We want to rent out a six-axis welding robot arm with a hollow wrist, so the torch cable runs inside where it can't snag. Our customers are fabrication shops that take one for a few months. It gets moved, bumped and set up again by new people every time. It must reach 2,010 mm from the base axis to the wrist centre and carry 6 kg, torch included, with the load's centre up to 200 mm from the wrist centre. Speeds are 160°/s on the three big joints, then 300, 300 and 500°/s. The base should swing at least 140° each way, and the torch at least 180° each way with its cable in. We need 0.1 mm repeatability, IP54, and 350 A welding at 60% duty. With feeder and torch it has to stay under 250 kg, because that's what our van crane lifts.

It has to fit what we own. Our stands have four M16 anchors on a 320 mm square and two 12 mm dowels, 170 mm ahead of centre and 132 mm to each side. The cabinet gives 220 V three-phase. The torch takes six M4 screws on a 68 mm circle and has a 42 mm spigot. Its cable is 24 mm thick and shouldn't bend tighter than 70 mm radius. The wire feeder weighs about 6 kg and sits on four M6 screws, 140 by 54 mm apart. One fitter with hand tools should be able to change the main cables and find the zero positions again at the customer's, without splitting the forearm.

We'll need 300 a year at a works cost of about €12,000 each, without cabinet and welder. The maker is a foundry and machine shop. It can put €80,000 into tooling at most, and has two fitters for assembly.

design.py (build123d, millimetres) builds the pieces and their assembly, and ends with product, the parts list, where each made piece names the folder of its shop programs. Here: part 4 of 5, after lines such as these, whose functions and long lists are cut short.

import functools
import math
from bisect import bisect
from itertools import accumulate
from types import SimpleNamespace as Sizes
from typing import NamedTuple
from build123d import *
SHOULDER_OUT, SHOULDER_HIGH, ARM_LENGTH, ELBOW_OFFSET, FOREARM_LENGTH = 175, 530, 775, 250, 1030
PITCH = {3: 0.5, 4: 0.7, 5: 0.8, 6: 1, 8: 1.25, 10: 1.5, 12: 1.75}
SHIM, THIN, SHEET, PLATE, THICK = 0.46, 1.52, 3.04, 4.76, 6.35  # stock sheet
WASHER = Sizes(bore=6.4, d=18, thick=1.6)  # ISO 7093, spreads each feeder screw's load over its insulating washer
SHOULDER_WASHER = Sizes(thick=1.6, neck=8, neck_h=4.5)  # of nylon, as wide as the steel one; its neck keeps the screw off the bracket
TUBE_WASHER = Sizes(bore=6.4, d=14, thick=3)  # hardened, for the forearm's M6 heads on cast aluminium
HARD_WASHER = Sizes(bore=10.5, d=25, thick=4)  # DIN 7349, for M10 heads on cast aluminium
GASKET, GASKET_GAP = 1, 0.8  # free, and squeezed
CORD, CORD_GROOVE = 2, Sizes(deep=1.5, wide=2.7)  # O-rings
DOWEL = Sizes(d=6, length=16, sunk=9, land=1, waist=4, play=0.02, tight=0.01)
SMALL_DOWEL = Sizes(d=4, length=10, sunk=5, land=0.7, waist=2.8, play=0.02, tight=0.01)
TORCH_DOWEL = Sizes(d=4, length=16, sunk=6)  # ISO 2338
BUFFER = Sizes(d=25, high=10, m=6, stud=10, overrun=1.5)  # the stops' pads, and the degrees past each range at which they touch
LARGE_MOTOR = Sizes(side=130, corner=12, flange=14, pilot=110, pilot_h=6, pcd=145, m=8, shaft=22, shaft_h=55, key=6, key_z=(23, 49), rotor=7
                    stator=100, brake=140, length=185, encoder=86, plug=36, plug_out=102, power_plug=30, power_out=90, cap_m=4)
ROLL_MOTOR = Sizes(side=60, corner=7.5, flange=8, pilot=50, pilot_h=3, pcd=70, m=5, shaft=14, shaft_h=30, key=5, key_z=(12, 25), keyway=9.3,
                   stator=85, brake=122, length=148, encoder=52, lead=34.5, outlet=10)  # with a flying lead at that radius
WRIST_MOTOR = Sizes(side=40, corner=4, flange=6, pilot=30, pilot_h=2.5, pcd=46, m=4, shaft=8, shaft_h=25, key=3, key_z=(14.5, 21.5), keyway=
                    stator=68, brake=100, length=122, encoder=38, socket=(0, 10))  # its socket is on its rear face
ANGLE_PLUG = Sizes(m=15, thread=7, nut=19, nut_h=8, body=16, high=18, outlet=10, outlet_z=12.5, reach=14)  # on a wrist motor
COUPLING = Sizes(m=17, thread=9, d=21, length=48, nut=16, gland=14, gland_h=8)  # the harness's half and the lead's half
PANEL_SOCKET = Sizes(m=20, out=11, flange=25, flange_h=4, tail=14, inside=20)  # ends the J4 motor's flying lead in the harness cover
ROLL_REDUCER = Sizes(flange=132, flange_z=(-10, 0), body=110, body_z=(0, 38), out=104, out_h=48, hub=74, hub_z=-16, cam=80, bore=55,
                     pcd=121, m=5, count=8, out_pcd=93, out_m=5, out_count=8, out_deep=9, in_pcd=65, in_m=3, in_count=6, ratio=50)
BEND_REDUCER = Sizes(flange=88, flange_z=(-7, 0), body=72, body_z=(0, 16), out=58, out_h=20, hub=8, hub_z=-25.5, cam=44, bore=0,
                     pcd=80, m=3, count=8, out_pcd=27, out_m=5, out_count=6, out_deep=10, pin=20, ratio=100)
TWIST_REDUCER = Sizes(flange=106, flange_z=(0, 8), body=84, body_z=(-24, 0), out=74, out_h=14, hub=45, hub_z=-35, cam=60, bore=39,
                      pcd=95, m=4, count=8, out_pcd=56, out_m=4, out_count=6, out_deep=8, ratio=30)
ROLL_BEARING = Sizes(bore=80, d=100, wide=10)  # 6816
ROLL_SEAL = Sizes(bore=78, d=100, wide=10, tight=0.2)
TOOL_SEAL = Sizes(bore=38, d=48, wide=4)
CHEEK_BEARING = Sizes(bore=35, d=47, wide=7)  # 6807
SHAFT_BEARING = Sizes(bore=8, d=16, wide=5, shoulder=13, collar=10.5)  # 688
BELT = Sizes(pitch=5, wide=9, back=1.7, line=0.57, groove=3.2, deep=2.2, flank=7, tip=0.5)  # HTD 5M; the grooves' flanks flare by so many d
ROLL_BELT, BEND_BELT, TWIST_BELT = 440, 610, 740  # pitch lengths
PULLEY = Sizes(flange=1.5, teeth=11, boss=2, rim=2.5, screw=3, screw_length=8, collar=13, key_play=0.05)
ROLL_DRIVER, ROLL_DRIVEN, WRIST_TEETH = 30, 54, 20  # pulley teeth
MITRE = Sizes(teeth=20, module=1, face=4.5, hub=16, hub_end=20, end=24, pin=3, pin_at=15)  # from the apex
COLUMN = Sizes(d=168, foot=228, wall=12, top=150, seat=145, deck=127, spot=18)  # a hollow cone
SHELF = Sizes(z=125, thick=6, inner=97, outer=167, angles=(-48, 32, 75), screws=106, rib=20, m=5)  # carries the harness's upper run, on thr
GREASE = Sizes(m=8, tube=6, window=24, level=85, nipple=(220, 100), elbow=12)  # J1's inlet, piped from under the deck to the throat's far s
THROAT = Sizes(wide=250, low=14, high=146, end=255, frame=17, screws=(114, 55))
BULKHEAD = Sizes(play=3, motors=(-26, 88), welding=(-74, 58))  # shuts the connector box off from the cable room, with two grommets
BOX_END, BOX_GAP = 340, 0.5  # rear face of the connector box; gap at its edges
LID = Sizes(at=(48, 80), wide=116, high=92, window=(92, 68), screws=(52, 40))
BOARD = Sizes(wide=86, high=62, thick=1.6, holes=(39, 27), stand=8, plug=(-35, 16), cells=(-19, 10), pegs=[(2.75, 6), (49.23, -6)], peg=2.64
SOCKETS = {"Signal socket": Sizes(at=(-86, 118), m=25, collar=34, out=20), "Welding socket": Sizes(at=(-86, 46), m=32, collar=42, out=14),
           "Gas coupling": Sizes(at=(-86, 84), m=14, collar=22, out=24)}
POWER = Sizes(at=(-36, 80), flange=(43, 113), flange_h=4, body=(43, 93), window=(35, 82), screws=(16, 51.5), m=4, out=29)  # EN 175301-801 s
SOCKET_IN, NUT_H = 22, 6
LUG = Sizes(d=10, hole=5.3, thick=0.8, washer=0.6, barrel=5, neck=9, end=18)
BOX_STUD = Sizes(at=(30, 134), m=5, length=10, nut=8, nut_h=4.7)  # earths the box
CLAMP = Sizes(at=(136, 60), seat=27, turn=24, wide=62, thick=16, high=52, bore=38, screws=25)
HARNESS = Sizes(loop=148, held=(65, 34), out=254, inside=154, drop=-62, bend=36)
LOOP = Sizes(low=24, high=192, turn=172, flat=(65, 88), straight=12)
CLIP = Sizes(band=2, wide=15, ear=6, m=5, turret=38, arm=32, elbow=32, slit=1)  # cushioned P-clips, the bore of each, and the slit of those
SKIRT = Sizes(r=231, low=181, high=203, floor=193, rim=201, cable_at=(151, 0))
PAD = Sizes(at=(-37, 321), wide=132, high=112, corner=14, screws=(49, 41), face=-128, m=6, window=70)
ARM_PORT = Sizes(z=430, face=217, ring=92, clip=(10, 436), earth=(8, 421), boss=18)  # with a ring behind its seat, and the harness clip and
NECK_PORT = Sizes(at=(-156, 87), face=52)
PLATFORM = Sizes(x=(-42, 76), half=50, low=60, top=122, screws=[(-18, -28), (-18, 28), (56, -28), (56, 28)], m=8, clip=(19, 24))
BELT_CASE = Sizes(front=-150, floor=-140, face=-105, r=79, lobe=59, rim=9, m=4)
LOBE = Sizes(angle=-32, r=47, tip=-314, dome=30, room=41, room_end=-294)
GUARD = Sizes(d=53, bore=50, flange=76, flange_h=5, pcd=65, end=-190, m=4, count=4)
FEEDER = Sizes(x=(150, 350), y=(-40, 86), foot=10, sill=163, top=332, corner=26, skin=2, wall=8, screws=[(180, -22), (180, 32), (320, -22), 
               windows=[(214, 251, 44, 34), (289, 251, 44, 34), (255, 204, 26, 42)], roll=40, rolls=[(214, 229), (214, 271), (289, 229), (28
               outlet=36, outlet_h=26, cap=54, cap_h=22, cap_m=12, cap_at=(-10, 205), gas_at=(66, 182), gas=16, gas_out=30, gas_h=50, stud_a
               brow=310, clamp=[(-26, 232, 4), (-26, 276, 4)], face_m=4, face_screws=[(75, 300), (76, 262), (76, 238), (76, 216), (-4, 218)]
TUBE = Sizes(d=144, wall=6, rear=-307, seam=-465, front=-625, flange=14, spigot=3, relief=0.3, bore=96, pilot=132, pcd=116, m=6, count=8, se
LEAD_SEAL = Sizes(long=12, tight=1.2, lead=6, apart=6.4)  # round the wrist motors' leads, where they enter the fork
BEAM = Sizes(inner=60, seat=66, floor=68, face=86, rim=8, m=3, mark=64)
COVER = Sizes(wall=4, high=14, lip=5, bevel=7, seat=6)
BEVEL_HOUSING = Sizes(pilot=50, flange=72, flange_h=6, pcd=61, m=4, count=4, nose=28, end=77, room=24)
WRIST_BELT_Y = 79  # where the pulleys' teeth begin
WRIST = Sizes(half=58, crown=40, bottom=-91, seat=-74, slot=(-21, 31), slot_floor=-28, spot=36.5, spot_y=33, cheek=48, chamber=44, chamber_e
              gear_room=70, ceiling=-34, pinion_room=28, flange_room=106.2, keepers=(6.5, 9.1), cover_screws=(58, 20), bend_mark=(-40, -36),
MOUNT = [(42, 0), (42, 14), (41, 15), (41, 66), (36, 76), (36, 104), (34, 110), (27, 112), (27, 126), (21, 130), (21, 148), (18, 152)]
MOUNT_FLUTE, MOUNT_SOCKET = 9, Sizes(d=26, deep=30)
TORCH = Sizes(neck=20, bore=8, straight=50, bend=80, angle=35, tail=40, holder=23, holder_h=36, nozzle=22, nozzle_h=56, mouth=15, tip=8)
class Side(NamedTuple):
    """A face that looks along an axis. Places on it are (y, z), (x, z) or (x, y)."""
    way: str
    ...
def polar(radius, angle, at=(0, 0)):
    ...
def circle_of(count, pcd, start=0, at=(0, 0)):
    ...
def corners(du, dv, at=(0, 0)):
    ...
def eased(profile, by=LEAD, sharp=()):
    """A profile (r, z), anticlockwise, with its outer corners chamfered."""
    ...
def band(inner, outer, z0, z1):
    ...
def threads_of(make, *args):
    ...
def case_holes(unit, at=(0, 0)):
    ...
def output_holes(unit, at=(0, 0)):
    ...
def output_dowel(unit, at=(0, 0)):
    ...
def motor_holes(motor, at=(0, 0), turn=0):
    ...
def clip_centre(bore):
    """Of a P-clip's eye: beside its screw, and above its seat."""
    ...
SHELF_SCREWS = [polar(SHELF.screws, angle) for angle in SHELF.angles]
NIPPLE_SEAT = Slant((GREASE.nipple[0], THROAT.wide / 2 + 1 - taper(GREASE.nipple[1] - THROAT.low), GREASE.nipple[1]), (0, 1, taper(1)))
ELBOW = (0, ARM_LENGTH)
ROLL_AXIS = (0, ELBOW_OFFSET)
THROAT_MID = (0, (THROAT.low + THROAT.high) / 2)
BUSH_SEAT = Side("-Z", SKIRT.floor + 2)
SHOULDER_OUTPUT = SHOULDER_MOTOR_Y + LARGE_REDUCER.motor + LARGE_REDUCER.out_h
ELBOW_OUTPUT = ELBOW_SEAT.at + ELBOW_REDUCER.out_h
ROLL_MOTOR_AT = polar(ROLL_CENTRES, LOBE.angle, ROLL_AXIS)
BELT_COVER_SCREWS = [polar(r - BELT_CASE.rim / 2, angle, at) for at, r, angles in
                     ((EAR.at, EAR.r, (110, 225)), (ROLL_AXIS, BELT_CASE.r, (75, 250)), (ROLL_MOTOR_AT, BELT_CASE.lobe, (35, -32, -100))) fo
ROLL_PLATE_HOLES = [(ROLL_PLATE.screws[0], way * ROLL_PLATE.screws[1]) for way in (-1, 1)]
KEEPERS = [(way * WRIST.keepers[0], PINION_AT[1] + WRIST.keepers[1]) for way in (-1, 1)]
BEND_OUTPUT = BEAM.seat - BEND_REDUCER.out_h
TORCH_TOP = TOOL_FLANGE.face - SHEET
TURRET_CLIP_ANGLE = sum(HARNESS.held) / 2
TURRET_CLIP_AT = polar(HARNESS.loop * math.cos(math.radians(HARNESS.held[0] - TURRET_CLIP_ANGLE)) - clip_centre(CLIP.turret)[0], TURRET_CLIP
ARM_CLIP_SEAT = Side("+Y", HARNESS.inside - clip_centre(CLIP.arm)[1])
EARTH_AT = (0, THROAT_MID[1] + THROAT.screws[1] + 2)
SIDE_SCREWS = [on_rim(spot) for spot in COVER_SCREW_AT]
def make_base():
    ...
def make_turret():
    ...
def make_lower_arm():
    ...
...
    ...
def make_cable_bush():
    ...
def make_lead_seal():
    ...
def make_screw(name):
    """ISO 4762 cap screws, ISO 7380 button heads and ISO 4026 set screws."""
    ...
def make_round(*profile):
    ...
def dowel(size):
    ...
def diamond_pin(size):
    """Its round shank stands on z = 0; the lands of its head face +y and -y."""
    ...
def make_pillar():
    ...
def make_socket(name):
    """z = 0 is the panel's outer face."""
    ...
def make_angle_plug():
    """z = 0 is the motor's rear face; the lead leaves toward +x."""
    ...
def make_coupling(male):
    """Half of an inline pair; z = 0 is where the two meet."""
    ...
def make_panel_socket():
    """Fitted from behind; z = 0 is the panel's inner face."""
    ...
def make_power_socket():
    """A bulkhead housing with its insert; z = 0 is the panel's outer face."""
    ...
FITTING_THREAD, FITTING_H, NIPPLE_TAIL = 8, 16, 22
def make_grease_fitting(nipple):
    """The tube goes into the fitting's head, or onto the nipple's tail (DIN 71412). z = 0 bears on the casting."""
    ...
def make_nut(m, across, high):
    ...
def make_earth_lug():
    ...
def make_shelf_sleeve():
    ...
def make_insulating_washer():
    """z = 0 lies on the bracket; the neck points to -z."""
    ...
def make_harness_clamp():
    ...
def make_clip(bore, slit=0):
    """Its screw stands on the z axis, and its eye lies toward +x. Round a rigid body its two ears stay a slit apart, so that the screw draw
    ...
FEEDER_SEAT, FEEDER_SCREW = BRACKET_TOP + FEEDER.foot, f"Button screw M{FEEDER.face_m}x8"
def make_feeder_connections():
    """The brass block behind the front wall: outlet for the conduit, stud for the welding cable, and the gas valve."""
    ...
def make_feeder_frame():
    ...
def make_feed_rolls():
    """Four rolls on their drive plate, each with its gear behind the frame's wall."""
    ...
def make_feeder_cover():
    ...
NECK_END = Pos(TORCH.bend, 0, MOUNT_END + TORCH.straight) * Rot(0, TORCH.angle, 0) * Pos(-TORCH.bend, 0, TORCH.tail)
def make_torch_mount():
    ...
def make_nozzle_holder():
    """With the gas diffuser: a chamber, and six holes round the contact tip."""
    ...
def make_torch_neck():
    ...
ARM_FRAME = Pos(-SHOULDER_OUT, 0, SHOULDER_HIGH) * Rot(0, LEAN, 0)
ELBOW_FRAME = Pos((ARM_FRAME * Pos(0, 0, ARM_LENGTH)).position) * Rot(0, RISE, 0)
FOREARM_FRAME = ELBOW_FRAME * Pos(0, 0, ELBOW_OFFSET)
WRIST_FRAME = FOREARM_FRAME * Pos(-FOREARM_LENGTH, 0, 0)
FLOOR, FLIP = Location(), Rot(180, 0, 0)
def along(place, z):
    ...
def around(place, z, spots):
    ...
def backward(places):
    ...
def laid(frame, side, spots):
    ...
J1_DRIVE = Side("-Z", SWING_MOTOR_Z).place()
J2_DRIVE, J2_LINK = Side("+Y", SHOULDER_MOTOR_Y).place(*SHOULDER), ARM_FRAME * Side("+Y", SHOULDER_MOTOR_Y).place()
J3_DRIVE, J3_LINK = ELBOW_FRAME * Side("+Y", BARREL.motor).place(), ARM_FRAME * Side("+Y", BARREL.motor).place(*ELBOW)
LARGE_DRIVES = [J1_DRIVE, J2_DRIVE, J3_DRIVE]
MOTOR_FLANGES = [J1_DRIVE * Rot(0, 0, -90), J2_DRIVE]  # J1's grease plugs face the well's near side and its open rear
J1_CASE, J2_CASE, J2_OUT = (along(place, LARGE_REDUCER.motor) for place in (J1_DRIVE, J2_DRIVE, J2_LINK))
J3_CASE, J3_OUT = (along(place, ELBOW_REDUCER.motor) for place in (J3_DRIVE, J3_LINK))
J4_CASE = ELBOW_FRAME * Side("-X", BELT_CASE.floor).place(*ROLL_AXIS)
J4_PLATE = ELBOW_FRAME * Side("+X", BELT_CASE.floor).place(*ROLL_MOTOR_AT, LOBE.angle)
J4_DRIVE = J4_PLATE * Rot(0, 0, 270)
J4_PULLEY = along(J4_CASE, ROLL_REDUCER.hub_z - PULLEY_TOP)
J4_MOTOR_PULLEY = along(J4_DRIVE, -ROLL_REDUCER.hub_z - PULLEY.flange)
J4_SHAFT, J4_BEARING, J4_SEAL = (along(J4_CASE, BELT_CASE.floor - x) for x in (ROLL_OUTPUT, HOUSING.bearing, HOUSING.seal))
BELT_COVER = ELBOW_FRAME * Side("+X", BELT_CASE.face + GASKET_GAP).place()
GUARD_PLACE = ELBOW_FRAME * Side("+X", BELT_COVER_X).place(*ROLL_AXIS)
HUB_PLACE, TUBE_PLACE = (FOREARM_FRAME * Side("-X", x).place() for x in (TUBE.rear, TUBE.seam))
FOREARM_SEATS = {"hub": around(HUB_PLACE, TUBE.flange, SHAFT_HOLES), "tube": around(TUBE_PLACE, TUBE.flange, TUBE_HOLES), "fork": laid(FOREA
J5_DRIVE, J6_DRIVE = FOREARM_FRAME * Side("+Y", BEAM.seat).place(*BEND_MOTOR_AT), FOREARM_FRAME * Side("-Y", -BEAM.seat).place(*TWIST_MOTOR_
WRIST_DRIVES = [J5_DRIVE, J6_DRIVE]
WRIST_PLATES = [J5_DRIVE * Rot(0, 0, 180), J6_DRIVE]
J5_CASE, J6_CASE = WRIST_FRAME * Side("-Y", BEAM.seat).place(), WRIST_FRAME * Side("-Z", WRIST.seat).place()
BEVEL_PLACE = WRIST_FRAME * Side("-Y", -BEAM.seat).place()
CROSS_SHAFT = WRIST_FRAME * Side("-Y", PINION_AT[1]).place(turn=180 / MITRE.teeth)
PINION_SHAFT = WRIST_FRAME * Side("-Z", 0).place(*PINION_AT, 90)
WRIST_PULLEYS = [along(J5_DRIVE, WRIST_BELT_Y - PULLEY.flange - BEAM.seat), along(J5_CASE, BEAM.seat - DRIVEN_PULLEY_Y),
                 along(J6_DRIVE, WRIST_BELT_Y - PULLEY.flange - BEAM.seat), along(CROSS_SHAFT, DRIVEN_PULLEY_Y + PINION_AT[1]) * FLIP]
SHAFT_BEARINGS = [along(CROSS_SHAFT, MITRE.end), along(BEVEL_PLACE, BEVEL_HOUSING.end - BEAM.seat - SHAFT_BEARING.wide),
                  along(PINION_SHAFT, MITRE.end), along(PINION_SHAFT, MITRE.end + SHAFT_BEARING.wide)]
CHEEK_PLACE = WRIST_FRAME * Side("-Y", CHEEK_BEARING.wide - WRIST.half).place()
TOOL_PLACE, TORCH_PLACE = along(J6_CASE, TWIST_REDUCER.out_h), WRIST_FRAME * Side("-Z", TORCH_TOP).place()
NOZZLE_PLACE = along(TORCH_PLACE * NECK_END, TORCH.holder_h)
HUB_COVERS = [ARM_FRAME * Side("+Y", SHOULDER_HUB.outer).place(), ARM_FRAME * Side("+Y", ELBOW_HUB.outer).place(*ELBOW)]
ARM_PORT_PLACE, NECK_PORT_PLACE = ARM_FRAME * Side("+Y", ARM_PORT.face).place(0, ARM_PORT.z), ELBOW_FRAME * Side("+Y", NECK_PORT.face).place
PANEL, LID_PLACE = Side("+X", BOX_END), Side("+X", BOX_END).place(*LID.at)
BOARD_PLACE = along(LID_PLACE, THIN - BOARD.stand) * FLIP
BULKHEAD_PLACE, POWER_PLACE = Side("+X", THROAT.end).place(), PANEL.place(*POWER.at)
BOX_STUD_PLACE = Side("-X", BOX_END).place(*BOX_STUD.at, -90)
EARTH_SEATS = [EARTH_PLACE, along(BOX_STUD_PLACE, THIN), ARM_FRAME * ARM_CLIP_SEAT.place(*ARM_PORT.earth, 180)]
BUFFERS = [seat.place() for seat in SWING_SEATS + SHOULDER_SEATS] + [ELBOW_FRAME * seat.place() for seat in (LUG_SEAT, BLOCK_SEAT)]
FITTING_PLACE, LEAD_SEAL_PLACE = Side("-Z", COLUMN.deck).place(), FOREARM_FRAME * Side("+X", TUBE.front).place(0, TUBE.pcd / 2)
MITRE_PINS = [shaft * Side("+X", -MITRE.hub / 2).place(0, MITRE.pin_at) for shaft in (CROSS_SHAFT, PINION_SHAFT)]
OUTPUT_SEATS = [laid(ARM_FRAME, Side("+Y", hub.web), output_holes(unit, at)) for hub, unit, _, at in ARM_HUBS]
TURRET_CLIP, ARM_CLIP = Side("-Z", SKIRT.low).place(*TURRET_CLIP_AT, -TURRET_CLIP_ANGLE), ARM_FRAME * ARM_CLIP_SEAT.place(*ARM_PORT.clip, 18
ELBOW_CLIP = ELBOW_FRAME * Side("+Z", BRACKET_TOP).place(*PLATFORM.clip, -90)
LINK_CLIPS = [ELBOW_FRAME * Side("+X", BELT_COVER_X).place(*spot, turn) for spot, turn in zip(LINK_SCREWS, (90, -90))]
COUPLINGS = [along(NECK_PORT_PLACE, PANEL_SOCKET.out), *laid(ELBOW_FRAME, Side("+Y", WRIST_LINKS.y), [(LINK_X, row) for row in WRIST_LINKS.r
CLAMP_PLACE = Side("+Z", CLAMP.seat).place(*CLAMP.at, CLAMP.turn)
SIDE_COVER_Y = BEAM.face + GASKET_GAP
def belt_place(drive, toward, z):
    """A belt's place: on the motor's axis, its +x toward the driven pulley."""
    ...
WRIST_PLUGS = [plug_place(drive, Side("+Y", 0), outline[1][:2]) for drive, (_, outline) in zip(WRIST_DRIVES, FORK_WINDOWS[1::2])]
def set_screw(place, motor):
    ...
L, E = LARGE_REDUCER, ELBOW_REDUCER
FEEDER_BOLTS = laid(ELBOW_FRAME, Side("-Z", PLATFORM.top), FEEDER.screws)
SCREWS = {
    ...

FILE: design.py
    "J4 motor": ("Cap screw M5x14", "elbow", backward(around(J4_DRIVE, -ROLL_MOTOR.flange, motor_holes(ROLL_MOTOR)))),
    "J4 plate": ("Button screw M5x16", "elbow", around(J4_PLATE, THICK, ROLL_PLATE_HOLES)),
    "J4 motor pulley": ("Set screw M3x8", "J4 rotor", [set_screw(J4_MOTOR_PULLEY, ROLL_MOTOR)]),
    "belt cover": ("Cap screw M4x12", "elbow", around(BELT_COVER, PLATE, BELT_COVER_SCREWS)),
    "guard": ("Button screw M4x10", "elbow", around(GUARD_PLACE, GUARD.flange_h, circle_of(GUARD.count, GUARD.pcd, 45))),
    "bracket": ("Cap screw M8x16", "elbow", laid(ELBOW_FRAME, Side("+Z", BRACKET_TOP), PLATFORM.screws)),
    "feeder": ("Cap screw M6x30", "elbow", [along(place, SHOULDER_WASHER.thick + WASHER.thick) for place in FEEDER_BOLTS]),  # tightened to 3 N m only, as they clamp plastic
    **{key: (f"Cap screw M6x{length}", "forearm", [along(place, TUBE_WASHER.thick) for place in FOREARM_SEATS[key]]) for key, length in (("hub", 25), ("tube", 30), ("fork", 30))},
    **{f"J{k} motor": ("Cap screw M4x10", "forearm", backward(around(plate, -WRIST_MOTOR.flange, motor_holes(WRIST_MOTOR)))) for k, plate in zip((5, 6), WRIST_PLATES)},
    **{f"J{k} plate": ("Button screw M4x10", "forearm", around(plate, PLATE, plate_screws())) for k, plate in zip((5, 6), WRIST_PLATES)},
    **{f"{body} pulley": ("Set screw M3x8", body, [set_screw(place, WRIST_MOTOR)]) for body, place in zip(("J5 rotor", "J5 input", "J6 rotor", "cross shaft"), WRIST_PULLEYS)},
    "J5 case": ("Cap screw M3x12", "forearm", backward(around(J5_CASE, BEND_REDUCER.flange_z[0], case_holes(BEND_REDUCER)))),
    "J5 output": ("Cap screw M5x20", "wrist", laid(WRIST_FRAME, Side("-Y", WRIST.spot_y), output_holes(BEND_REDUCER))),
    "bevel housing": ("Cap screw M4x12", "forearm", around(BEVEL_PLACE, BEVEL_HOUSING.flange_h, circle_of(BEVEL_HOUSING.count, BEVEL_HOUSING.pcd, 45))),
    "far cover": ("Cap screw M3x12", "forearm", laid(FOREARM_FRAME, Side("+Y", SIDE_COVER_Y + COVER.seat), SIDE_SCREWS)),
    "near cover": ("Cap screw M3x12", "forearm", laid(FOREARM_FRAME, Side("-Y", -SIDE_COVER_Y - COVER.seat), SIDE_SCREWS)),
    "keepers": ("Button screw M4x5", "wrist", laid(WRIST_FRAME, Side("-Z", WRIST.ceiling), KEEPERS)),
    "J6 case": ("Cap screw M4x16", "wrist", around(J6_CASE, TWIST_REDUCER.flange_z[1], case_holes(TWIST_REDUCER))),
    "wrist cover": ("Button screw M3x8", "wrist", laid(WRIST_FRAME, Side("-Z", WRIST.bottom - SHEET), corners(*WRIST.cover_screws))),
    "J6 output": ("Cap screw M4x16", "flange", around(TOOL_PLACE, TOOL_SEAT, output_holes(TWIST_REDUCER))),
    "torch": ("Cap screw M4x25", "flange", around(TORCH_PLACE, MOUNT[1][1], TOOL_HOLES)),
}


def pinned(size, *faces):
    """Diamond pins in these faces, each of which lies about its pilot's axis: head out, lands square to the radius."""
    return [face * Pos(u, v, -size.sunk) * Rot(0, 0, math.degrees(math.atan2(v, u))) for face, spots in faces for u, v in spots]


DOWELS = pinned(DOWEL, (Side("+Z", COLUMN.seat).place(), output_dowel(L)), (ARM_FRAME * Side("-Y", SHOULDER_OUTPUT).place(), output_dowel(L)),
                (ARM_FRAME * Side("-Y", ELBOW_OUTPUT).place(*ELBOW), output_dowel(E)), (along(HUB_PLACE, HUB_LENGTH + TUBE.spigot), TUBE_DOWEL),
                (along(TUBE_PLACE, TUBE_LENGTH + TUBE.spigot), ROOT_DOWEL), (WRIST_FRAME * Side("+Y", BEND_OUTPUT).place(), output_dowel(BEND_REDUCER)))
SMALL_DOWELS = pinned(SMALL_DOWEL, (along(HUB_PLACE, TUBE.spigot), SHAFT_DOWEL), (J4_SHAFT * FLIP, output_dowel(ROLL_REDUCER)), (TOOL_PLACE * FLIP, output_dowel(TWIST_REDUCER)))


def screwed(size):
    return [place * make_screw(size) for name, _, places in SCREWS.values() if name == size for place in places]


def screws(*sets):
    """The names of the copies in these sets."""
    count, names = {}, {}
    for key, (size, _, places) in SCREWS.items():
        first = count.get(size, 0)
        count[size] = first + len(places)
        names[key] = [f"{size}-{k + 1}" for k in range(first, count[size])]
    return [name for key in sets for name in names[key]]


def copies(name, *numbers):
    return [f"{name}-{k}" for k in numbers]


# ================================================================ cables
def stops(body, frame, *points):
    return [(body, (frame * Pos(*point)).position) for point in points]


in_base, in_turret, in_arm, in_elbow, in_forearm, in_wrist, in_flange = (functools.partial(stops, body, frame) for body, frame in (
    ("base", FLOOR), ("turret", FLOOR), ("lower arm", ARM_FRAME), ("elbow", ELBOW_FRAME), ("forearm", FOREARM_FRAME), ("wrist", WRIST_FRAME), ("flange", WRIST_FRAME)))


def strand(way, across, up):
    """The corners of one cable in a bundle that starts level."""
    heading = (way[1][1] - way[0][1]).normalized()
    side = heading.cross(Vector(0, 0, 1)).normalized()
    offset, corners_ = side * across + side.cross(heading) * up, []
    for (body, at), (_, on) in zip(way[1:], way[2:]):
        out = (on - at).normalized()
        offset -= heading * (offset.dot(out) / (1 + heading.dot(out)))
        corners_.append((body, at + offset))
        offset, heading = offset - out * offset.dot(out), out
    return corners_


def rounded(d, *runs):
    """Straight from corner to corner, each bend as wide as there is room for, up to a set radius."""
    way, points = [stop for run in runs for stop in run], []
    legs = [b - a for (_, a), (_, b) in zip(way, way[1:])]
    bends = [0, *(math.tan(math.radians(a.get_angle(b)) / 2) for a, b in zip(legs, legs[1:])), 0]
    for k, (body, at) in enumerate(way):
        into, out = legs[max(k - 1, 0)].normalized(), legs[min(k, len(legs) - 1)].normalized()
        reach = bends[k] and bends[k] * min(max(HARNESS.bend, 3.5 * d), *(legs[i].length / (bends[i] + bends[i + 1]) for i in (k - 1, k)))
        middle = at + (out - into) * (reach / (2 + (into + out).length))
        for point, heading in ((at - into * reach, into), (middle, (into + out).normalized()), (at + out * reach, out)):
            if not points or (point - points[-1][1]).length > 2:
                points.append((body, point, heading))
    return points


def through(d, finish, points):
    return {"d": d, "finish": finish, "through": [[body, [round(v, 2) for v in at], [round(v, 3) for v in heading]] for body, at, heading in points]}


def cable(d, finish, *runs):
    return through(d, finish, rounded(d, *runs))


def rolled(radius, depth):
    """One lead of the band, so far under its outer face: round the column on the base's floor, over in a half circle, and back under the turret's floor."""
    middle, bend = (LOOP.low + LOOP.high) / 2, (LOOP.high - LOOP.low) / 2 - depth

    def point(body, angle, over):
        out, down = polar(1, over - 90)
        angle += math.degrees(bend * out / radius)
        return body, Vector(*polar(radius, angle), middle + bend * down), Vector(*polar(-down, angle + 90), out)

    lower, upper = ([start + (LOOP.turn - start) * k / 4 for k in range(4)] for start in LOOP.flat)
    return ([point("base", angle, 0) for angle in lower] + [point("base" if over <= 90 else "turret", LOOP.turn, over) for over in range(0, 181, 30)]
            + [point("turret", angle, 180) for angle in upper[::-1]])


CLAMP_Z, CLIP_Z, DROP_Z = CLAMP.seat + CLAMP.high / 2, SKIRT.low - clip_centre(CLIP.turret)[1], BRACKET_TOP + clip_centre(CLIP.elbow)[1]
CLIP_EYE = polar(clip_centre(CLIP.turret)[0], TURRET_CLIP_ANGLE, TURRET_CLIP_AT)
# A round bundle from the box through the clamp, and again through the turret's clip and up through its floor.
# Between them a flat braided PE sleeve holds the band together and takes the rubbing, and its upper run sags onto the shelf; neither is drawn
INLET = in_base((BOX_END, -60, CLAMP_Z), *[(*polar(on, CLAMP.turn + 90, CLAMP.at), CLAMP_Z) for on in (-70, LOOP.straight, 2 * LOOP.straight)])
RISER = in_turret(*[(*polar(back, TURRET_CLIP_ANGLE + 90, CLIP_EYE), CLIP_Z) for back in (2 * LOOP.straight, LOOP.straight)], (*polar(HARNESS.loop, HARNESS.held[1]), CLIP_Z),
                  (*SKIRT.cable_at, CLIP_Z - 16), (*SKIRT.cable_at, SKIRT.high + 14), (*SKIRT.cable_at, 300))
# Round the far side of the turret, in on the J2 axis, between two screw heads, up the lower arm through its clip, out on the J3 axis, past the elbow's hub, and through the clip on the bracket.
TRUNK = (RISER + in_turret((165, 160, 320), (10, HARNESS.out, 365), (-SHOULDER_OUT, HARNESS.out, SHOULDER_HIGH))
         + in_arm((2, HARNESS.inside + 8, -7), (-32, HARNESS.inside + 2, 100), (ARM_PORT.clip[0] - clip_centre(CLIP.arm)[0], HARNESS.inside, ARM_PORT.clip[1]), (0, HARNESS.inside, ARM_LENGTH))
         + in_elbow((0, HARNESS.out, 0), *[(HARNESS.drop, y, DROP_Z) for y in (HARNESS.out, 160, 0)], *[(PLATFORM.clip[0] + on, 0, DROP_Z) for on in (28, 60)]))
TO_ARM, TO_ELBOW = len(RISER) + 4, -3  # the trunk's corners before a lead leaves it

# Each lead's diameter; its radius and depth in the band, where the thickest lie outermost; its place (across, up) in the bundle, and in the trunk.
# All are extra-fine-stranded robot cable for continuous flexing; the loop rolls none at less than 7 diameters.
LEADS = {"welding 1": (11, (128.5, 5.5), (-13.1, -0.5), (-8.6, -4.7)), "welding 2": (11, (139.5, 5.5), (-5.5, -11.9), (2.5, -8.3)),
         "J1 motor": (11, (150.5, 5.5), (5.6, -11.8)), "J2 motor": (11, (161.5, 5.5), (13.1, -0.2)),
         "J4": (7, (127, 14.5), (-12.4, 8.6), (-11, 4.3)), "earth": (4, (134, 12), (-4.8, -1.7), (-1.8, -1.2)), "gas": (7, (139, 15), (-5.5, 5.5), (-3.8, 4.2)),
         "J3 motor": (9, (147, 15.5), (1.9, 0.3), (4.1, 2)), "J1 encoder": (6, (156, 13), (7.4, 6.3)), "J2 encoder": (6, (163, 14), (13.1, 8.5)),
         "J6": (6, (133, 20), (-7.8, 13.4), (-7.3, 9.9)), "J5": (6, (140, 22), (-2, 11.3), (-1.4, 11.7)),
         "feeder": (6, (148, 23), (3, 15), (5.1, 11.2)), "J3 encoder": (6, (156, 20), (8.8, 12.8), (9.8, 7.3))}
BLACK_SHEATH, GREY_SHEATH, EARTH_SHEATH = "black rubber", "#a9abad plastic", "#7ab648 plastic"
SOCKET_BACK = BOX_END - SOCKET_IN
BASE_LUG_X, BOX_LUG_X = THROAT.end + SHEET + LUG.washer + LUG.barrel / 2, BOX_END - THIN - LUG.washer - LUG.barrel / 2
ROLL_LEAD = polar(ROLL_MOTOR.lead, LOBE.angle + 270, ROLL_MOTOR_AT)


def lead(name, finish, socket, *ends, upto=None):
    """In one piece from its socket, through a grommet of the bulkhead, round the loop and along the trunk, to its own plug."""
    d, in_band, (across, up), *onward = LEADS[name]
    y, z = BULKHEAD.welding if name.startswith(("welding", "gas")) else BULKHEAD.motors
    if socket == "Power socket":
        start = POWER.at[0] + 0.8 * across + 2, z + up
    elif socket == "Welding socket":
        start = SOCKETS[socket].at[0] + across + 9, SOCKETS[socket].at[1] + up + 6
    else:
        start = [middle + 1.5 * (off - 10) * (socket == "Signal socket") for middle, off in zip(SOCKETS[socket].at, (across, up))]
    inner = [(THROAT.end + out, y + across, z + up) for out in (22, -22)]
    if socket == "Signal socket":  # over the power leads
        inner[:1] = [(SOCKET_BACK - 22, y + across, start[1] + 4), (THROAT.end + 10, y + across, z + up)]
    box = in_base((SOCKET_BACK, *start), (SOCKET_BACK - 18, *start), *inner)
    way = strand(RISER, -across, -up)  # the loop has turned the bundle over
    way += [corner for across, up in onward for corner in strand(TRUNK, -across, -up)[len(way):upto]]
    return through(d, finish, rounded(d, box, strand(INLET, across, up)) + rolled(*in_band) + rounded(d, way, *ends))


def into(body, place, *lengths):
    """Corners on a connector's axis."""
    return stops(body, place, *[(0, 0, z) for z in lengths])


def coupled_lead(k, finish):
    """The harness's lead for J4, J5 or J6, up to its coupling on the elbow."""
    return lead(f"J{k}", finish, "Power socket", into("elbow", COUPLINGS[k - 4], COUPLING.length + 24, COUPLING.length), upto=TO_ELBOW)


def wrist_lead(k, x, y, *end):
    """From its plug on the elbow through the J4 bore, and by the top hole in the tube's front flange and its seal into the fork."""
    over, hole, outlet = ELBOW_OFFSET + 17, TUBE.pcd / 2, WRIST_PLUGS[k - 5] * Side("+X", ANGLE_PLUG.reach).place(0, ANGLE_PLUG.outlet_z)
    return cable(LEAD_SEAL.lead, GREY_SHEATH, into("elbow", COUPLINGS[k - 4], -COUPLING.length, -COUPLING.length - 22), in_elbow((x, y + 40, over), (x, y, over), (BELT_CASE.front, y, over - 0.5)),
                 in_forearm((TUBE.seam - 20, y, 17), (TUBE.front + 50, y, hole), (TUBE.front - 46, y, hole), *end), into("forearm", outlet, 19, 0))


# Supply, all from the controller's cabinet by the sockets in the connector box:
#   servo channels J1 to J3, 220 V three-phase: J1 and J2 12.4 A, 33 A peak, on 2.5 mm2; J3 8.7 A, 22 A peak, on 1.5 mm2   power socket, 40 A poles
#   servo channels J4 to J6, 220 V three-phase: J4 2.8 A, 8.4 A peak; J5 and J6 1.4 A, 4.2 A peak                          power socket, 10 A poles
#   24 V 4 A, one switched output for each brake; 24 V 5 A for the feeder's motor and gas valve                            power socket, 10 A poles
#   5 V 1.2 A and a serial line for each encoder; 24 V input for the torch's shock sensor                                   signal socket
#   3.6 V from the battery board, which keeps the encoders' turn counts while the 5 V is off                                signal socket
#   welding current, 350 A at 60%, from the welder, on 2 x 35 mm2; shielding gas at 3 bar                                   welding socket, gas coupling
# J4, J5 and J6 each pass an M17 connector on the elbow (14 A); J5 and J6 end in an M15 plug on the motor (7 A).
# Each supply has its fuse in the cabinet, and each servo channel trips on overload (I2t).
# The cabinet's two-channel stop circuit, which the shock sensor also opens, takes the torque off all channels and lets the brakes close.
CABLES = [
    # J1 to J3: motor with brake and earth, and encoder
    lead("J1 motor", BLACK_SHEATH, "Power socket", in_turret((178, 12, 328), (106, 0, 375), (LARGE_MOTOR.power_out, 0, 375))),
    lead("J1 encoder", BLACK_SHEATH, "Signal socket", in_turret((128, -63, 255), (114, -39, 323), (97, -8, 401))),
    lead("J2 motor", BLACK_SHEATH, "Power socket", in_turret((167, 1, 250), (173, -2, 301), (125, 37, 378), (112, 56, 414), (-22, 62, 424), (-92, -22, 530), (-97, -100, SHOULDER_HIGH))),
    lead("J2 encoder", BLACK_SHEATH, "Signal socket", in_turret((171, -8, 259), (164, -13, 291), (146, 1, 326), (88, 46, 420), (-14, 51, 430), (-76, -26, 530), (-80, -140, SHOULDER_HIGH))),
    lead("J3 motor", BLACK_SHEATH, "Power socket", in_elbow((96, -30, 142), (104, -82, 134), (84, -128, 52), (80, -130, 15))),
    lead("J3 encoder", BLACK_SHEATH, "Signal socket", in_elbow((90, -26, 156), (100, -90, 146), (92, -168, 56), (88, -172, 18))),
    # J4 to J6 and the feeder, on one hybrid lead each; in the box their signal pairs branch off to the signal socket, which is not drawn
    coupled_lead(4, BLACK_SHEATH), coupled_lead(5, GREY_SHEATH), coupled_lead(6, GREY_SHEATH),
    # the J4 motor's flying lead, long enough to draw its socket out with the harness cover; the wrist's own leads, from the elbow to the motors' plugs
    cable(LEADS["J4"][0], BLACK_SHEATH, in_elbow((BELT_CASE.floor - ROLL_MOTOR.brake - 3, *ROLL_LEAD), (-196, *ROLL_LEAD), (-196, -14, 156), (NECK_PORT.at[0], -14, NECK_PORT.at[1])),
          into("elbow", NECK_PORT_PLACE, -PANEL_SOCKET.inside)),
    wrist_lead(5, -44, -LEAD_SEAL.apart / 2, (-691, -LEAD_SEAL.apart / 2, TUBE.pcd / 2), (-689, -30, 89), (-757, -30, 89)),
    wrist_lead(6, -55, LEAD_SEAL.apart / 2, (-692, LEAD_SEAL.apart / 2, TUBE.pcd / 2)),
    lead("feeder", GREY_SHEATH, "Power socket", in_elbow((76, -14, 168), (100, *FEEDER.lead_at), (FEEDER.x[0] - 10, *FEEDER.lead_at))),
    # to the feeder: the two welding cables, on either side of its stud, and the gas hose
    *[lead(f"welding {k}", GREY_SHEATH, "Welding socket", in_elbow(*[(x, FEEDER.stud_at[0] + way * LEADS[f"welding {k}"][0] / 2, FEEDER.stud_at[1]) for x in (102, FEEDER.x[0] - 16)])) for k, way in ((1, 1), (2, -1))],
    lead("gas", GREY_SHEATH, "Gas coupling", in_elbow((90, *FEEDER.gas_at), (FEEDER.x[0] - 6 - FEEDER.gas_out, *FEEDER.gas_at))),
    # torch conduit: wire, current, gas and the shock sensor's pair, through both hollow reducers. Its slack for J5 lies in a bow in the tube and an arch in the fork
    cable(24, GREY_SHEATH, in_elbow((FEEDER.x[0] + 2 - FEEDER.outlet_h, *ROLL_AXIS), (60, *ROLL_AXIS), (BELT_CASE.face + 40, 0, ELBOW_OFFSET - 3)),
          in_forearm((-345, 0, -3), (-430, 0, -33), (-500, 0, -33), (-590, 0, -3), (-815, 0, -1), (-905, 0, 52)), in_wrist((-3, 0, 52)), in_flange((0, 0, TORCH_TOP - MOUNT_SOCKET.deep))),
    # earth to the base, the box and the lower arm; the other links have it from their motors
    cable(4, EARTH_SHEATH, in_base((SOCKET_BACK, POWER.at[0] + 8, 56), (296, POWER.at[0] + 8, 56), (276, 14, 60), (BASE_LUG_X + 3, 14, 90), (BASE_LUG_X, 0, 106), (BASE_LUG_X, 0, EARTH_AT[1] - LUG.end))),
    cable(4, EARTH_SHEATH, in_base((SOCKET_BACK, POWER.at[0] + 8, 114), (298, POWER.at[0] + 8, 114), (298, -8, BOX_STUD.at[1]), (BOX_LUG_X, -8, BOX_STUD.at[1]), (BOX_LUG_X, BOX_STUD.at[0] - LUG.end, BOX_STUD.at[1]))),
    lead("earth", EARTH_SHEATH, "Power socket", in_arm(*[(ARM_PORT.earth[0], ARM_CLIP_SEAT.at + LUG.washer + LUG.barrel / 2, ARM_PORT.earth[1] - below) for below in (90, LUG.end)]), upto=TO_ARM),
    # the battery board's lead, long enough to take the lid off while it is plugged in; J1's grease tube
    cable(3, BLACK_SHEATH, in_base((SOCKET_BACK, SOCKETS["Signal socket"].at[0], 126), (286, SOCKETS["Signal socket"].at[0], 126), (286, 95, 126), (290, 95, 96), (290, 14, 96), (324, 14, 96))),
    cable(GREASE.tube, "white plastic", in_base((0, 0, COLUMN.deck - FITTING_H), (0, 0, GREASE.level), (130, 0, GREASE.level), (GREASE.nipple[0], 50, GREASE.nipple[1] - 2), NIPPLE_SEAT.sunk(NIPPLE_TAIL).point())),
]


if __name__ == "__main__":
    f, t = FEEDER, TORCH
    clinch_nut = make_round((2, -0.9), (CLINCH_HOLE / 2, -0.9), (CLINCH_HOLE / 2, 0), (3.95, 0), (3.95, 2), (2, 2))
    standoff = make_round(*band(3, STANDOFF_HOLE, 0, BOARD.stand))
    washer = make_round(*band(TUBE_WASHER.bore, TUBE_WASHER.d, 0, TUBE_WASHER.thick))
    feeder_washer = make_round(*band(WASHER.bore, WASHER.d, 0, WASHER.thick))
    motor_cap = make_round((0, -8), (f.cap_m / 2, -8), (f.cap_m / 2, 0), *eased(band(0, f.cap, 0, f.cap_h), 5)[1:])
    nozzle = make_round((t.nozzle / 2 - 2, 0), (t.nozzle / 2, 0), (t.nozzle / 2, t.nozzle_h - 14), (t.nozzle / 2 - 1, t.nozzle_h), (t.mouth / 2, t.nozzle_h), (t.nozzle / 2 - 2, t.nozzle_h - 14))
    contact_tip = make_round((0.6, 0), (t.tip / 2, 0), (t.tip / 2, t.nozzle_h - 8), (t.tip / 2 - 2, t.nozzle_h - 2), (0.6, t.nozzle_h - 2))
    hard_washer = make_round(*band(HARD_WASHER.bore, HARD_WASHER.d, 0, HARD_WASHER.thick))
    buffer = make_round((0, -BUFFER.stud), (BUFFER.m / 2, -BUFFER.stud), (BUFFER.m / 2, 0), *eased(band(0, BUFFER.d, 0, BUFFER.high), 1)[1:])
    spring_pin = make_round(*eased(band(MITRE.pin - 1.2, MITRE.pin, 0, MITRE.hub), 0.2))
    roll_outer, roll_inner = bearing_rings(ROLL_BEARING)
    cheek_outer, cheek_inner = bearing_rings(CHEEK_BEARING)
    shaft_outer, shaft_inner = bearing_rings(SHAFT_BEARING)
    nuts = {name: PANEL.sunk(THIN + NUT_H).place(*s.at) * make_nut(s.m, s.m + 6, NUT_H) for name, s in SOCKETS.items()}
    sockets = {name: PANEL.place(*s.at) * make_socket(name) for name, s in SOCKETS.items()}
    cord_z = CORD / 2 - CORD_GROOVE.deep
    belt_z = WRIST_BELT_Y - BEAM.seat + (PULLEY.teeth - BELT.wide) / 2

    assembly = Compound(children=[
        FLOOR * make_base(),  # Base-1
        FLOOR * make_connector_box(),  # Connector box-1
        BULKHEAD_PLACE * make_bulkhead(),  # Bulkhead-1
        *[place * make_pillar() for place in around(BULKHEAD_PLACE, SHEET, corners(*THROAT.screws, THROAT_MID))],  # Pillar
        LID_PLACE * make_battery_lid(),  # Battery lid-1
        BOARD_PLACE * make_battery_board(),  # Battery board-1
        *[place * clinch_nut for place in backward(around(LID_PLACE, -THIN, corners(*LID.screws)) + around(POWER_PLACE, -THIN, corners(*POWER.screws)))],  # Clinch nut
        *[place * standoff for place in backward(around(LID_PLACE, THIN, corners(*BOARD.holes)))],  # Standoff
        POWER_PLACE * make_power_socket(),  # Power socket-1
        sockets["Signal socket"],  # Signal socket-1
        nuts["Signal socket"],  # Lock nut M25-1
        sockets["Welding socket"],  # Welding socket-1
        nuts["Welding socket"],  # Lock nut M32-1
        sockets["Gas coupling"],  # Gas coupling-1
        nuts["Gas coupling"],  # Lock nut M14-1
        BOX_STUD_PLACE * make_round(*band(0, BOX_STUD.m, 0, BOX_STUD.length)),  # Earth stud-1
        *[place * make_round(*band(LUG.hole, LUG.d, 0, LUG.washer)) for place in EARTH_SEATS],  # Lock washer
        *[along(place, LUG.washer) * make_earth_lug() for place in EARTH_SEATS],  # Earth lug
        along(EARTH_SEATS[1], LUG.washer + LUG.thick) * make_nut(BOX_STUD.m, BOX_STUD.nut, BOX_STUD.nut_h),  # Earth nut-1
        CLAMP_PLACE * make_harness_clamp(),  # Harness clamp-1
        along(FLOOR, SHELF.z) * make_cable_shelf(),  # Cable shelf-1
        *[place * make_shelf_sleeve() for place in around(FLOOR, SHELF.z, SHELF_SCREWS)],  # Shelf sleeve
        FITTING_PLACE * make_grease_fitting(False),  # Tube fitting-1
        NIPPLE_SEAT.place() * make_grease_fitting(True),  # Grease nipple-1
        *[place * buffer for place in BUFFERS],  # Stop buffer
        FLOOR * make_turret(),  # Turret-1
        Side("-Y", PAD.face).place(*PAD.at) * make_turret_plate(),  # Turret plate-1
        TURRET_CLIP * make_clip(CLIP.turret),  # Turret harness clip-1
        BUSH_SEAT.place(*SKIRT.cable_at) * make_cable_bush(),  # Cable bush-1
        *[place * make_motor_flange() for place in MOTOR_FLANGES],  # Motor flange
        *[place * make_stator("large") for place in LARGE_DRIVES],  # Large motor stator
        *[place * make_rotor("large") for place in LARGE_DRIVES],  # Large motor rotor
        *[place * make_brake("large") for place in LARGE_DRIVES],  # Large motor brake
        *[place * make_encoder("large") for place in LARGE_DRIVES],  # Large motor encoder
        *[along(place, LARGE_MOTOR.pilot_h / 2) * make_o_ring(on_pilot(LARGE_MOTOR.pilot)) for place in LARGE_DRIVES],  # Motor O-ring
        *[place * make_cycloid_case("large") for place in (J1_CASE, J2_CASE)],  # Large reducer case
        *[place * make_cycloid_output("large") for place in (J1_CASE, J2_OUT)],  # Large reducer output
        *[place * make_input_gear("large") for place in (J1_DRIVE, J2_DRIVE)],  # Large reducer input gear
        *[along(place, -L.pilot_h / 2) * make_o_ring(on_pilot(L.pilot)) for place in (J1_CASE, J2_CASE)],  # Large reducer O-ring
        *[along(place, L.out_h + cord_z) * make_o_ring(L.out_cord) for place in (J1_CASE, J2_OUT)],  # Large reducer face O-ring
        ARM_FRAME * make_lower_arm(),  # Lower arm-1
        *[place * hard_washer for seats in OUTPUT_SEATS for place in seats],  # Output washer
        HUB_COVERS[0] * make_shoulder_cover(),  # Shoulder cover-1
        HUB_COVERS[1] * make_elbow_cover(),  # Elbow cover-1
        ARM_CLIP * make_clip(CLIP.arm),  # Arm harness clip-1
        ARM_PORT_PLACE * make_access_cover(),  # Access cover-1
        *[place * make_grommet() for place in (*HUB_COVERS, *around(BULKHEAD_PLACE, 0, (BULKHEAD.motors, BULKHEAD.welding)))],  # Grommet
        ELBOW_FRAME * make_elbow_housing(),  # Elbow housing-1
        ELBOW_FRAME * make_stop_block(),  # Stop block-1
        J3_CASE * make_cycloid_case("elbow"),  # J3 reducer case-1
        J3_OUT * make_cycloid_output("elbow"),  # J3 reducer output-1
        J3_DRIVE * make_input_gear("elbow"),  # J3 reducer input gear-1
        along(J3_CASE, -E.pilot_h / 2) * make_o_ring(on_pilot(E.pilot)),  # J3 reducer O-ring-1
        along(J3_OUT, E.out_h + cord_z) * make_o_ring(E.out_cord),  # J3 reducer face O-ring-1
        NECK_PORT_PLACE * make_harness_cover(),  # Harness cover-1
        NECK_PORT_PLACE * make_panel_socket(),  # J4 motor socket-1
        along(NECK_PORT_PLACE, SHEET) * make_nut(PANEL_SOCKET.m, PANEL_SOCKET.m + 6, NUT_H),  # Lock nut M20-1
        *[place * make_coupling(False) for place in COUPLINGS],  # Lead coupling
        *[place * make_coupling(True) for place in backward(COUPLINGS[1:])],  # Lead plug
        *[place * make_clip(COUPLING.d, CLIP.slit) for place in LINK_CLIPS],  # Coupling clip
        J4_DRIVE * make_stator("roll"),  # J4 motor stator-1
        J4_DRIVE * make_rotor("roll"),  # J4 motor rotor-1
        J4_DRIVE * make_brake("roll"),  # J4 motor brake-1
        J4_DRIVE * make_encoder("roll"),  # J4 motor encoder-1
        J4_PLATE * make_roll_motor_plate(),  # J4 motor plate-1
        J4_MOTOR_PULLEY * make_roll_motor_pulley(),  # J4 motor pulley-1
        J4_PULLEY * make_roll_pulley(),  # J4 pulley-1
        belt_place(J4_MOTOR_PULLEY, J4_CASE, PULLEY_SCREW_Z - BELT.wide / 2) * make_belt(ROLL_BELT, ROLL_DRIVER, ROLL_DRIVEN),  # J4 belt-1
        J4_CASE * make_wave_case("roll"),  # J4 reducer case-1
        J4_CASE * make_wave_output("roll"),  # J4 reducer output-1
        J4_CASE * make_wave_generator("roll"),  # J4 wave generator-1
        J4_SHAFT * make_roll_shaft(),  # Roll shaft-1
        J4_BEARING * roll_outer,  # Roll bearing outer ring-1
        J4_BEARING * roll_inner,  # Roll bearing inner ring-1
        J4_SEAL * make_lip_seal(ROLL_SEAL.bore, ROLL_SEAL.d + ROLL_SEAL.tight, ROLL_SEAL.wide),  # Lip seal-1
        along(BELT_COVER, -(GASKET + GASKET_GAP) / 2) * make_belt_gasket(),  # Belt cover gasket-1
        BELT_COVER * make_belt_cover(),  # Belt cover-1
        GUARD_PLACE * make_guard_tube(),  # Guard tube-1
        ELBOW_FRAME * make_feeder_bracket(),  # Feeder bracket-1
        ELBOW_CLIP * make_clip(CLIP.elbow),  # Elbow harness clip-1
        along(ELBOW_FRAME, BRACKET_TOP) * make_feeder_insulator(),  # Feeder insulator-1
        *[place * make_insulating_washer() for place in FEEDER_BOLTS],  # Insulating washer
        *[along(place, SHOULDER_WASHER.thick) * feeder_washer for place in FEEDER_BOLTS],  # Feeder washer
        ELBOW_FRAME * make_feeder_frame(),  # Feeder frame-1
        ELBOW_FRAME * make_feeder_cover(),  # Feeder cover-1
        *[place * make_screw(FEEDER_SCREW) for place in laid(ELBOW_FRAME, Side("-X", f.x[0] + 2), f.face_screws)],  # Feeder screw
        ELBOW_FRAME * make_feed_rolls(),  # Feed rolls-1
        ELBOW_FRAME * make_feeder_connections(),  # Feeder connections-1
        ELBOW_FRAME * Side("+X", f.x[1] - 2).place(*f.cap_at) * motor_cap,  # Feeder motor cap-1
        HUB_PLACE * make_forearm_hub(),  # Forearm hub-1
        TUBE_PLACE * make_extension_tube(),  # Extension tube-1
        FOREARM_FRAME * make_fork(),  # Fork-1
        LEAD_SEAL_PLACE * make_lead_seal(),  # Lead seal-1
        *[place * washer for seats in FOREARM_SEATS.values() for place in seats],  # Washer
        FOREARM_FRAME * Pos(0, SIDE_COVER_Y, 0) * make_far_cover(),  # Far side cover-1
        FOREARM_FRAME * Pos(0, -SIDE_COVER_Y, 0) * make_near_cover(),  # Near side cover-1
        *[FOREARM_FRAME * Side("-Y", way * (BEAM.face + GASKET_GAP / 2) + GASKET / 2).place() * make_side_gasket() for way in (1, -1)],  # Side gasket
        *[place * make_stator("wrist") for place in WRIST_DRIVES],  # Wrist motor stator
        *[place * make_rotor("wrist") for place in WRIST_DRIVES],  # Wrist motor rotor
        *[place * make_brake("wrist") for place in WRIST_DRIVES],  # Wrist motor brake
        *[place * make_encoder("wrist") for place in WRIST_DRIVES],  # Wrist motor encoder
        *[place * make_angle_plug() for place in WRIST_PLUGS],  # Wrist motor plug
        *[place * make_wrist_motor_plate() for place in WRIST_PLATES],  # Wrist motor plate
        *[place * make_wrist_pulley() for place in WRIST_PULLEYS],  # Wrist pulley
        belt_place(J5_DRIVE, J5_CASE, belt_z) * make_belt(BEND_BELT, WRIST_TEETH, WRIST_TEETH),  # J5 belt-1
        belt_place(J6_DRIVE, J5_CASE, belt_z) * make_belt(TWIST_BELT, WRIST_TEETH, WRIST_TEETH),  # J6 belt-1
        J5_CASE * make_wave_case("bend"),  # J5 reducer case-1
        J5_CASE * make_wave_output("bend"),  # J5 reducer output-1
        J5_CASE * make_wave_generator("bend"),  # J5 wave generator-1
        BEVEL_PLACE * make_bevel_housing(),  # Bevel housing-1
        BEVEL_PLACE * make_bevel_shim(),  # Bevel shim-1
        CHEEK_PLACE * cheek_outer,  # Cheek bearing outer ring-1
        CHEEK_PLACE * cheek_inner,  # Cheek bearing inner ring-1
        CROSS_SHAFT * make_cross_shaft(),  # Cross shaft-1

        CROSS_SHAFT * make_key(),  # Key-1
        PINION_SHAFT * make_pinion_shaft(),  # Pinion shaft-1
        *[place * make_mitre_gear() for place in (CROSS_SHAFT, PINION_SHAFT)],  # Mitre gear
        *[place * spring_pin for place in MITRE_PINS],  # Spring pin
        *[place * shaft_outer for place in SHAFT_BEARINGS],  # Shaft bearing outer ring
        *[place * shaft_inner for place in SHAFT_BEARINGS],  # Shaft bearing inner ring
        WRIST_FRAME * make_wrist_body(),  # Wrist body-1
        WRIST_FRAME * Side("-Y", WRIST.chamber_end + WRIST.cap_h).place() * make_sealing_cap(),  # Sealing cap-1
        WRIST_FRAME * make_wrist_sleeve(),  # Wrist sleeve-1
        WRIST_FRAME * make_wrist_liner(),  # Wrist liner-1
        along(J6_CASE, TWIST_REDUCER.hub_z) * make_ring_gear(),  # Ring gear-1
        J6_CASE * make_wave_case("twist"),  # J6 reducer case-1
        along(J6_CASE, TWIST_REDUCER.flange_z[1] / 2) * make_o_ring(on_pilot(TWIST_REDUCER.flange)),  # J6 reducer O-ring-1
        J6_CASE * make_wave_output("twist"),  # J6 reducer output-1
        J6_CASE * make_wave_generator("twist"),  # J6 wave generator-1
        WRIST_FRAME * Side("-Z", WRIST.bottom).place() * make_wrist_cover(),  # Wrist cover-1
        TOOL_PLACE * make_tool_flange(),  # Tool flange-1
        TOOL_PLACE * make_lip_seal(TOOL_SEAL.bore, TOOL_SEAL.d, TOOL_SEAL.wide),  # Tool flange seal-1
        along(TORCH_PLACE, -SHEET) * make_torch_insulator(),  # Torch insulator-1
        TORCH_PLACE * make_torch_mount(),  # Torch mount-1
        TORCH_PLACE * make_torch_neck(),  # Torch neck-1
        TORCH_PLACE * NECK_END * make_nozzle_holder(),  # Nozzle holder-1
        NOZZLE_PLACE * nozzle,  # Gas nozzle-1
        NOZZLE_PLACE * contact_tip,  # Contact tip-1
        *[place * diamond_pin(DOWEL) for place in DOWELS],  # Dowel 6x16
        *[place * diamond_pin(SMALL_DOWEL) for place in SMALL_DOWELS],  # Dowel 4x10
        around(TORCH_PLACE, -SHEET - TORCH_DOWEL.sunk, TOOL_DOWEL)[0] * dowel(TORCH_DOWEL),  # Dowel 4x16-1
        *screwed("Cap screw M3x12"),  # Cap screw M3x12
        *screwed("Cap screw M3x20"),  # Cap screw M3x20
        *screwed("Cap screw M4x10"),  # Cap screw M4x10
        *screwed("Cap screw M4x12"),  # Cap screw M4x12
        *screwed("Cap screw M4x16"),  # Cap screw M4x16
        *screwed("Cap screw M4x25"),  # Cap screw M4x25
        *screwed("Cap screw M5x14"),  # Cap screw M5x14
        *screwed("Cap screw M5x16"),  # Cap screw M5x16
        *screwed("Cap screw M5x20"),  # Cap screw M5x20
        *screwed("Cap screw M5x60"),  # Cap screw M5x60
        *screwed("Cap screw M6x25"),  # Cap screw M6x25
        *screwed("Cap screw M6x30"),  # Cap screw M6x30
        *screwed("Cap screw M6x50"),  # Cap screw M6x50
        *screwed("Cap screw M8x10"),  # Cap screw M8x10
        *screwed("Cap screw M8x16"),  # Cap screw M8x16
        *screwed("Cap screw M8x30"),  # Cap screw M8x30
        *screwed("Cap screw M10x35"),  # Cap screw M10x35
        *screwed("Cap screw M10x40"),  # Cap screw M10x40
        *screwed("Cap screw M10x55"),  # Cap screw M10x55
        *screwed("Cap screw M10x60"),  # Cap screw M10x60
        *screwed("Button screw M3x8"),  # Button screw M3x8
        *screwed("Button screw M4x5"),  # Button screw M4x5
        *screwed("Button screw M4x8"),  # Button screw M4x8
        *screwed("Button screw M4x10"),  # Button screw M4x10
        *screwed("Button screw M5x10"),  # Button screw M5x10
        *screwed("Button screw M5x12"),  # Button screw M5x12
        *screwed("Button screw M5x16"),  # Button screw M5x16
        *screwed("Button screw M6x10"),  # Button screw M6x10
        *screwed("Button screw M6x16"),  # Button screw M6x16
        *screwed("Set screw M3x8"),  # Set screw M3x8
    ])

    WHITE, BLACK = "#f1f1ee paint", "#161616 paint"
    # The A356 castings are solution treated and aged to T6 before they are cut; their programs have no step for it
    MADE = {  # material and finish
        "Base": ("ductile iron", WHITE), "Connector box": ("steel DC01", WHITE), "Battery lid": ("steel DC01", WHITE), "Battery board": ("FR4", "green plastic"),
        "Bulkhead": ("mild steel S235", "zinc steel"), "Cable shelf": ("acetal (POM)", "white plastic"), "Bevel shim": ("stainless steel 304", "stainless steel"),
        "Turret": ("ductile iron", WHITE), "Turret plate": ("mild steel S235", WHITE), "Motor flange": ("aluminium A356", WHITE),
        "Lower arm": ("aluminium A356", WHITE), "Shoulder cover": ("aluminium 5052-H32", WHITE), "Elbow cover": ("aluminium 5052-H32", WHITE), "Access cover": ("aluminium 5052-H32", WHITE),
        "Elbow housing": ("aluminium A356", WHITE), "Stop block": ("ductile iron", WHITE), "Harness cover": ("aluminium 5052-H32", WHITE), "Belt cover": ("aluminium 5052-H32", WHITE), "Belt cover gasket": ("rubber NBR", "black rubber"),
        "Guard tube": ("acetal (POM)", "white plastic"), "J4 motor plate": ("mild steel S235", "zinc steel"), "J4 motor pulley": ("aluminium 6061-T6", "aluminium"),
        "J4 pulley": ("aluminium 6061-T6", "aluminium"), "Roll shaft": ("alloy steel 42CrMo4", "blackened steel"), "Feeder bracket": ("mild steel S235", BLACK), "Feeder insulator": ("acetal (POM)", "black plastic"),
        "Forearm hub": ("aluminium A356", WHITE), "Extension tube": ("aluminium A356", WHITE), "Fork": ("aluminium A356", WHITE), "Far side cover": ("aluminium A356", WHITE),
        "Near side cover": ("aluminium A356", WHITE), "Side gasket": ("rubber NBR", "grey rubber"), "Wrist motor plate": ("mild steel S235", "zinc steel"), "Wrist pulley": ("aluminium 6061-T6", "aluminium"),
        "Bevel housing": ("steel C45", "blackened steel"), "Cross shaft": ("steel C45", "steel"), "Pinion shaft": ("case-hardening steel 16MnCr5", "steel"),
        "Ring gear": ("case-hardening steel 16MnCr5", "steel"), "Wrist body": ("aluminium A356", WHITE), "Wrist sleeve": ("alloy steel 42CrMo4", "blackened steel"),
        "Wrist liner": ("acetal (POM)", "white plastic"), "Wrist cover": ("aluminium 5052-H32", WHITE), "Tool flange": ("stainless steel 303", "stainless steel"), "Torch insulator": ("phenolic laminate", "#e8e6dc plastic")}

    def bought(name, finish, material, grams=None, threads=None):
        return {key: value for key, value in dict(bought=name, finish=finish, material=material, grams=grams, threads=threads).items() if value}

    def thread(male, d, pitch, z0, z1):
        return [{"male": male, "d": d, "pitch": pitch, "from": [0, 0, z0], "to": [0, 0, z1]}]

    def motor(label, size, name, grams):
        return {f"{label} {part}": bought(name, finish, "steel", weight, threads_of(make, size)) for part, make, finish, weight in
                zip(("stator", "rotor", "brake", "encoder"), (make_stator, make_rotor, make_brake, make_encoder), (BLACK, "steel", BLACK, BLACK), grams)}

    def reducer(names, makes, size, name, grams):
        return {part: bought(name, "steel", "steel", weight, threads_of(make, size)) for part, make, weight in zip(names, makes, grams)}

    def cycloid(label, size, name, grams):
        return reducer([f"{label} {part}" for part in ("case", "output", "input gear")], (make_cycloid_case, make_cycloid_output, make_input_gear), size, name, grams)

    def wave(axis, size, name, grams):
        return reducer([f"{axis} reducer case", f"{axis} reducer output", f"{axis} wave generator"], (make_wave_case, make_wave_output, make_wave_generator), size, name, grams)

    def bearing(label, name):
        return {f"{label} {ring} ring": bought(name, "steel", "steel") for ring in ("outer", "inner")}

    STANDARDS = {"Cap screw": "ISO4762", "Button screw": "ISO7380", "Set screw": "ISO4026"}
    # Screws that clamp thin sheet stretch too little to stay tight, and are bought with a polyamide patch on the thread.
    PATCH, PATCHED = " with thread lock patch to DIN 267-28", {SCREWS[key][0] for key in ("bracket", "lid", "box", "turret plate")}
    FEEDER_UNIT, TORCH_UNIT = "four-roll MIG wire feeder 24 V 80 W with gas valve", "air-cooled hollow-wrist MIG torch 350 A, 35 degree neck, with shock sensor"
    HYBRID = "630 V 14 A, 4 power and 8 signal poles, IP67"
    PIECES = {
        **{name: {"folder": name.lower().replace(" ", "_"), "material": material, "finish": finish} for name, (material, finish) in MADE.items()},
        **motor("Large motor", "large", "AC servo motor 130 flange 220 V 3 kW 9.55 N m, 3000 rpm, 4500 at most, shaft seal, 24 V brake, 23-bit absolute encoder", (4600, 2100, 1400, 300)),
        **motor("J4 motor", "roll", "AC servo motor 60 flange 220 V 400 W 1.27 N m, 24 V brake, 23-bit absolute encoder, flying lead 0.25 m", (850, 320, 450, 80)),
        **motor("Wrist motor", "wrist", "AC servo motor 40 flange 220 V 150 W 0.48 N m, 24 V brake, 23-bit absolute encoder", (400, 130, 220, 50)),
        **cycloid("Large reducer", "large", "cycloidal reducer size 100, 161:1, 1000 N m, with main bearings", (6000, 6400, 450)),
        **cycloid("J3 reducer", "elbow", "cycloidal reducer size 42, 105:1, 412 N m, with main bearings", (2600, 3300, 400)),
        **wave("J4", "roll", "large-bore strain wave reducer size 32, bore 55, 50:1, 43 N m, with crossed roller bearing", (1400, 700, 500)),
        **wave("J5", "bend", "flat strain wave reducer size 20, 100:1, 28 N m, with crossed roller bearing", (330, 250, 90)),
        **wave("J6", "twist", "large-bore strain wave reducer size 25, bore 39, 30:1, 15 N m, with crossed roller bearing", (620, 350, 180)),
        **bearing("Roll bearing", "ball bearing 6816 2RS, 80 x 100 x 10"), **bearing("Cheek bearing", "ball bearing 6807 2RS, 35 x 47 x 7"),
        **{f"Shaft bearing {ring} ring": {"bought": "BEARING 688"} for ring in ("outer", "inner")},
        **{f"J{k} belt": bought(f"toothed belt HTD {length}-5M-9", "black rubber", "rubber CR") for k, length in ((4, ROLL_BELT), (5, BEND_BELT), (6, TWIST_BELT))},
        "Mitre gear": bought("mitre gear with hardened teeth, module 1, 20 teeth, bore 8, cross hole 3", "steel", "steel"),
        "Spring pin": bought("spring pin ISO 8752 3 x 16", "blackened steel", "spring steel"), "Key": bought("parallel key DIN 6885 A 3 x 3 x 10", "steel", "steel"),  # as on the wrist motors' shafts, so that one pulley fits all
        "Lip seal": bought("radial shaft seal 78 x 100 x 10", "black rubber", "rubber NBR"), "Tool flange seal": bought("radial shaft seal 38 x 48 x 4", "black rubber", "rubber NBR"),
        "Sealing cap": bought("sealing cap 37 x 5", "black rubber", "rubber NBR"), "Lead seal": bought("slit sealing insert 15 x 12 for 2 leads of 6", "black rubber", "rubber NBR"),
        **{name: {"bought": f"ORING {mean - CORD:g}x{CORD}"} for name, mean in (("Motor O-ring", on_pilot(LARGE_MOTOR.pilot)), ("Large reducer O-ring", on_pilot(L.pilot)), ("J3 reducer O-ring", on_pilot(E.pilot)),
                                                                                  ("Large reducer face O-ring", L.out_cord), ("J3 reducer face O-ring", E.out_cord), ("J6 reducer O-ring", on_pilot(TWIST_REDUCER.flange)))},
        "Grommet": bought("split cable grommet 46 x 40", "black rubber", "rubber EPDM"),
        "Cable bush": bought("push-in cable bush 46 x 40", "black rubber", "rubber EPDM"),
        "Stop buffer": bought("polyurethane stop buffer 25 x 10 on a steel plate, with stud M6 x 10", "grey rubber", "steel", 14, thread(True, BUFFER.m, PITCH[BUFFER.m], 0, -BUFFER.stud)),
        **{name: bought(kind, "zinc steel", "steel", threads=thread(True, GREASE.m, PITCH[GREASE.m], 0, -FITTING_THREAD))
           for name, kind in (("Tube fitting", "straight fitting M8 for grease tube 6"), ("Grease nipple", "bulkhead grease nipple M8 with a tail for tube 6"))},
        **{f"{where} harness clip": bought(f"cushioned P-clamp DIN 3016, {bore} x {CLIP.wide}", "black rubber", "steel", 20) for where, bore in (("Turret", CLIP.turret), ("Arm", CLIP.arm), ("Elbow", CLIP.elbow))},
        "Coupling clip": bought(f"cushioned P-clamp DIN 3016, {COUPLING.d} x {CLIP.wide}", "black rubber", "steel", 14),
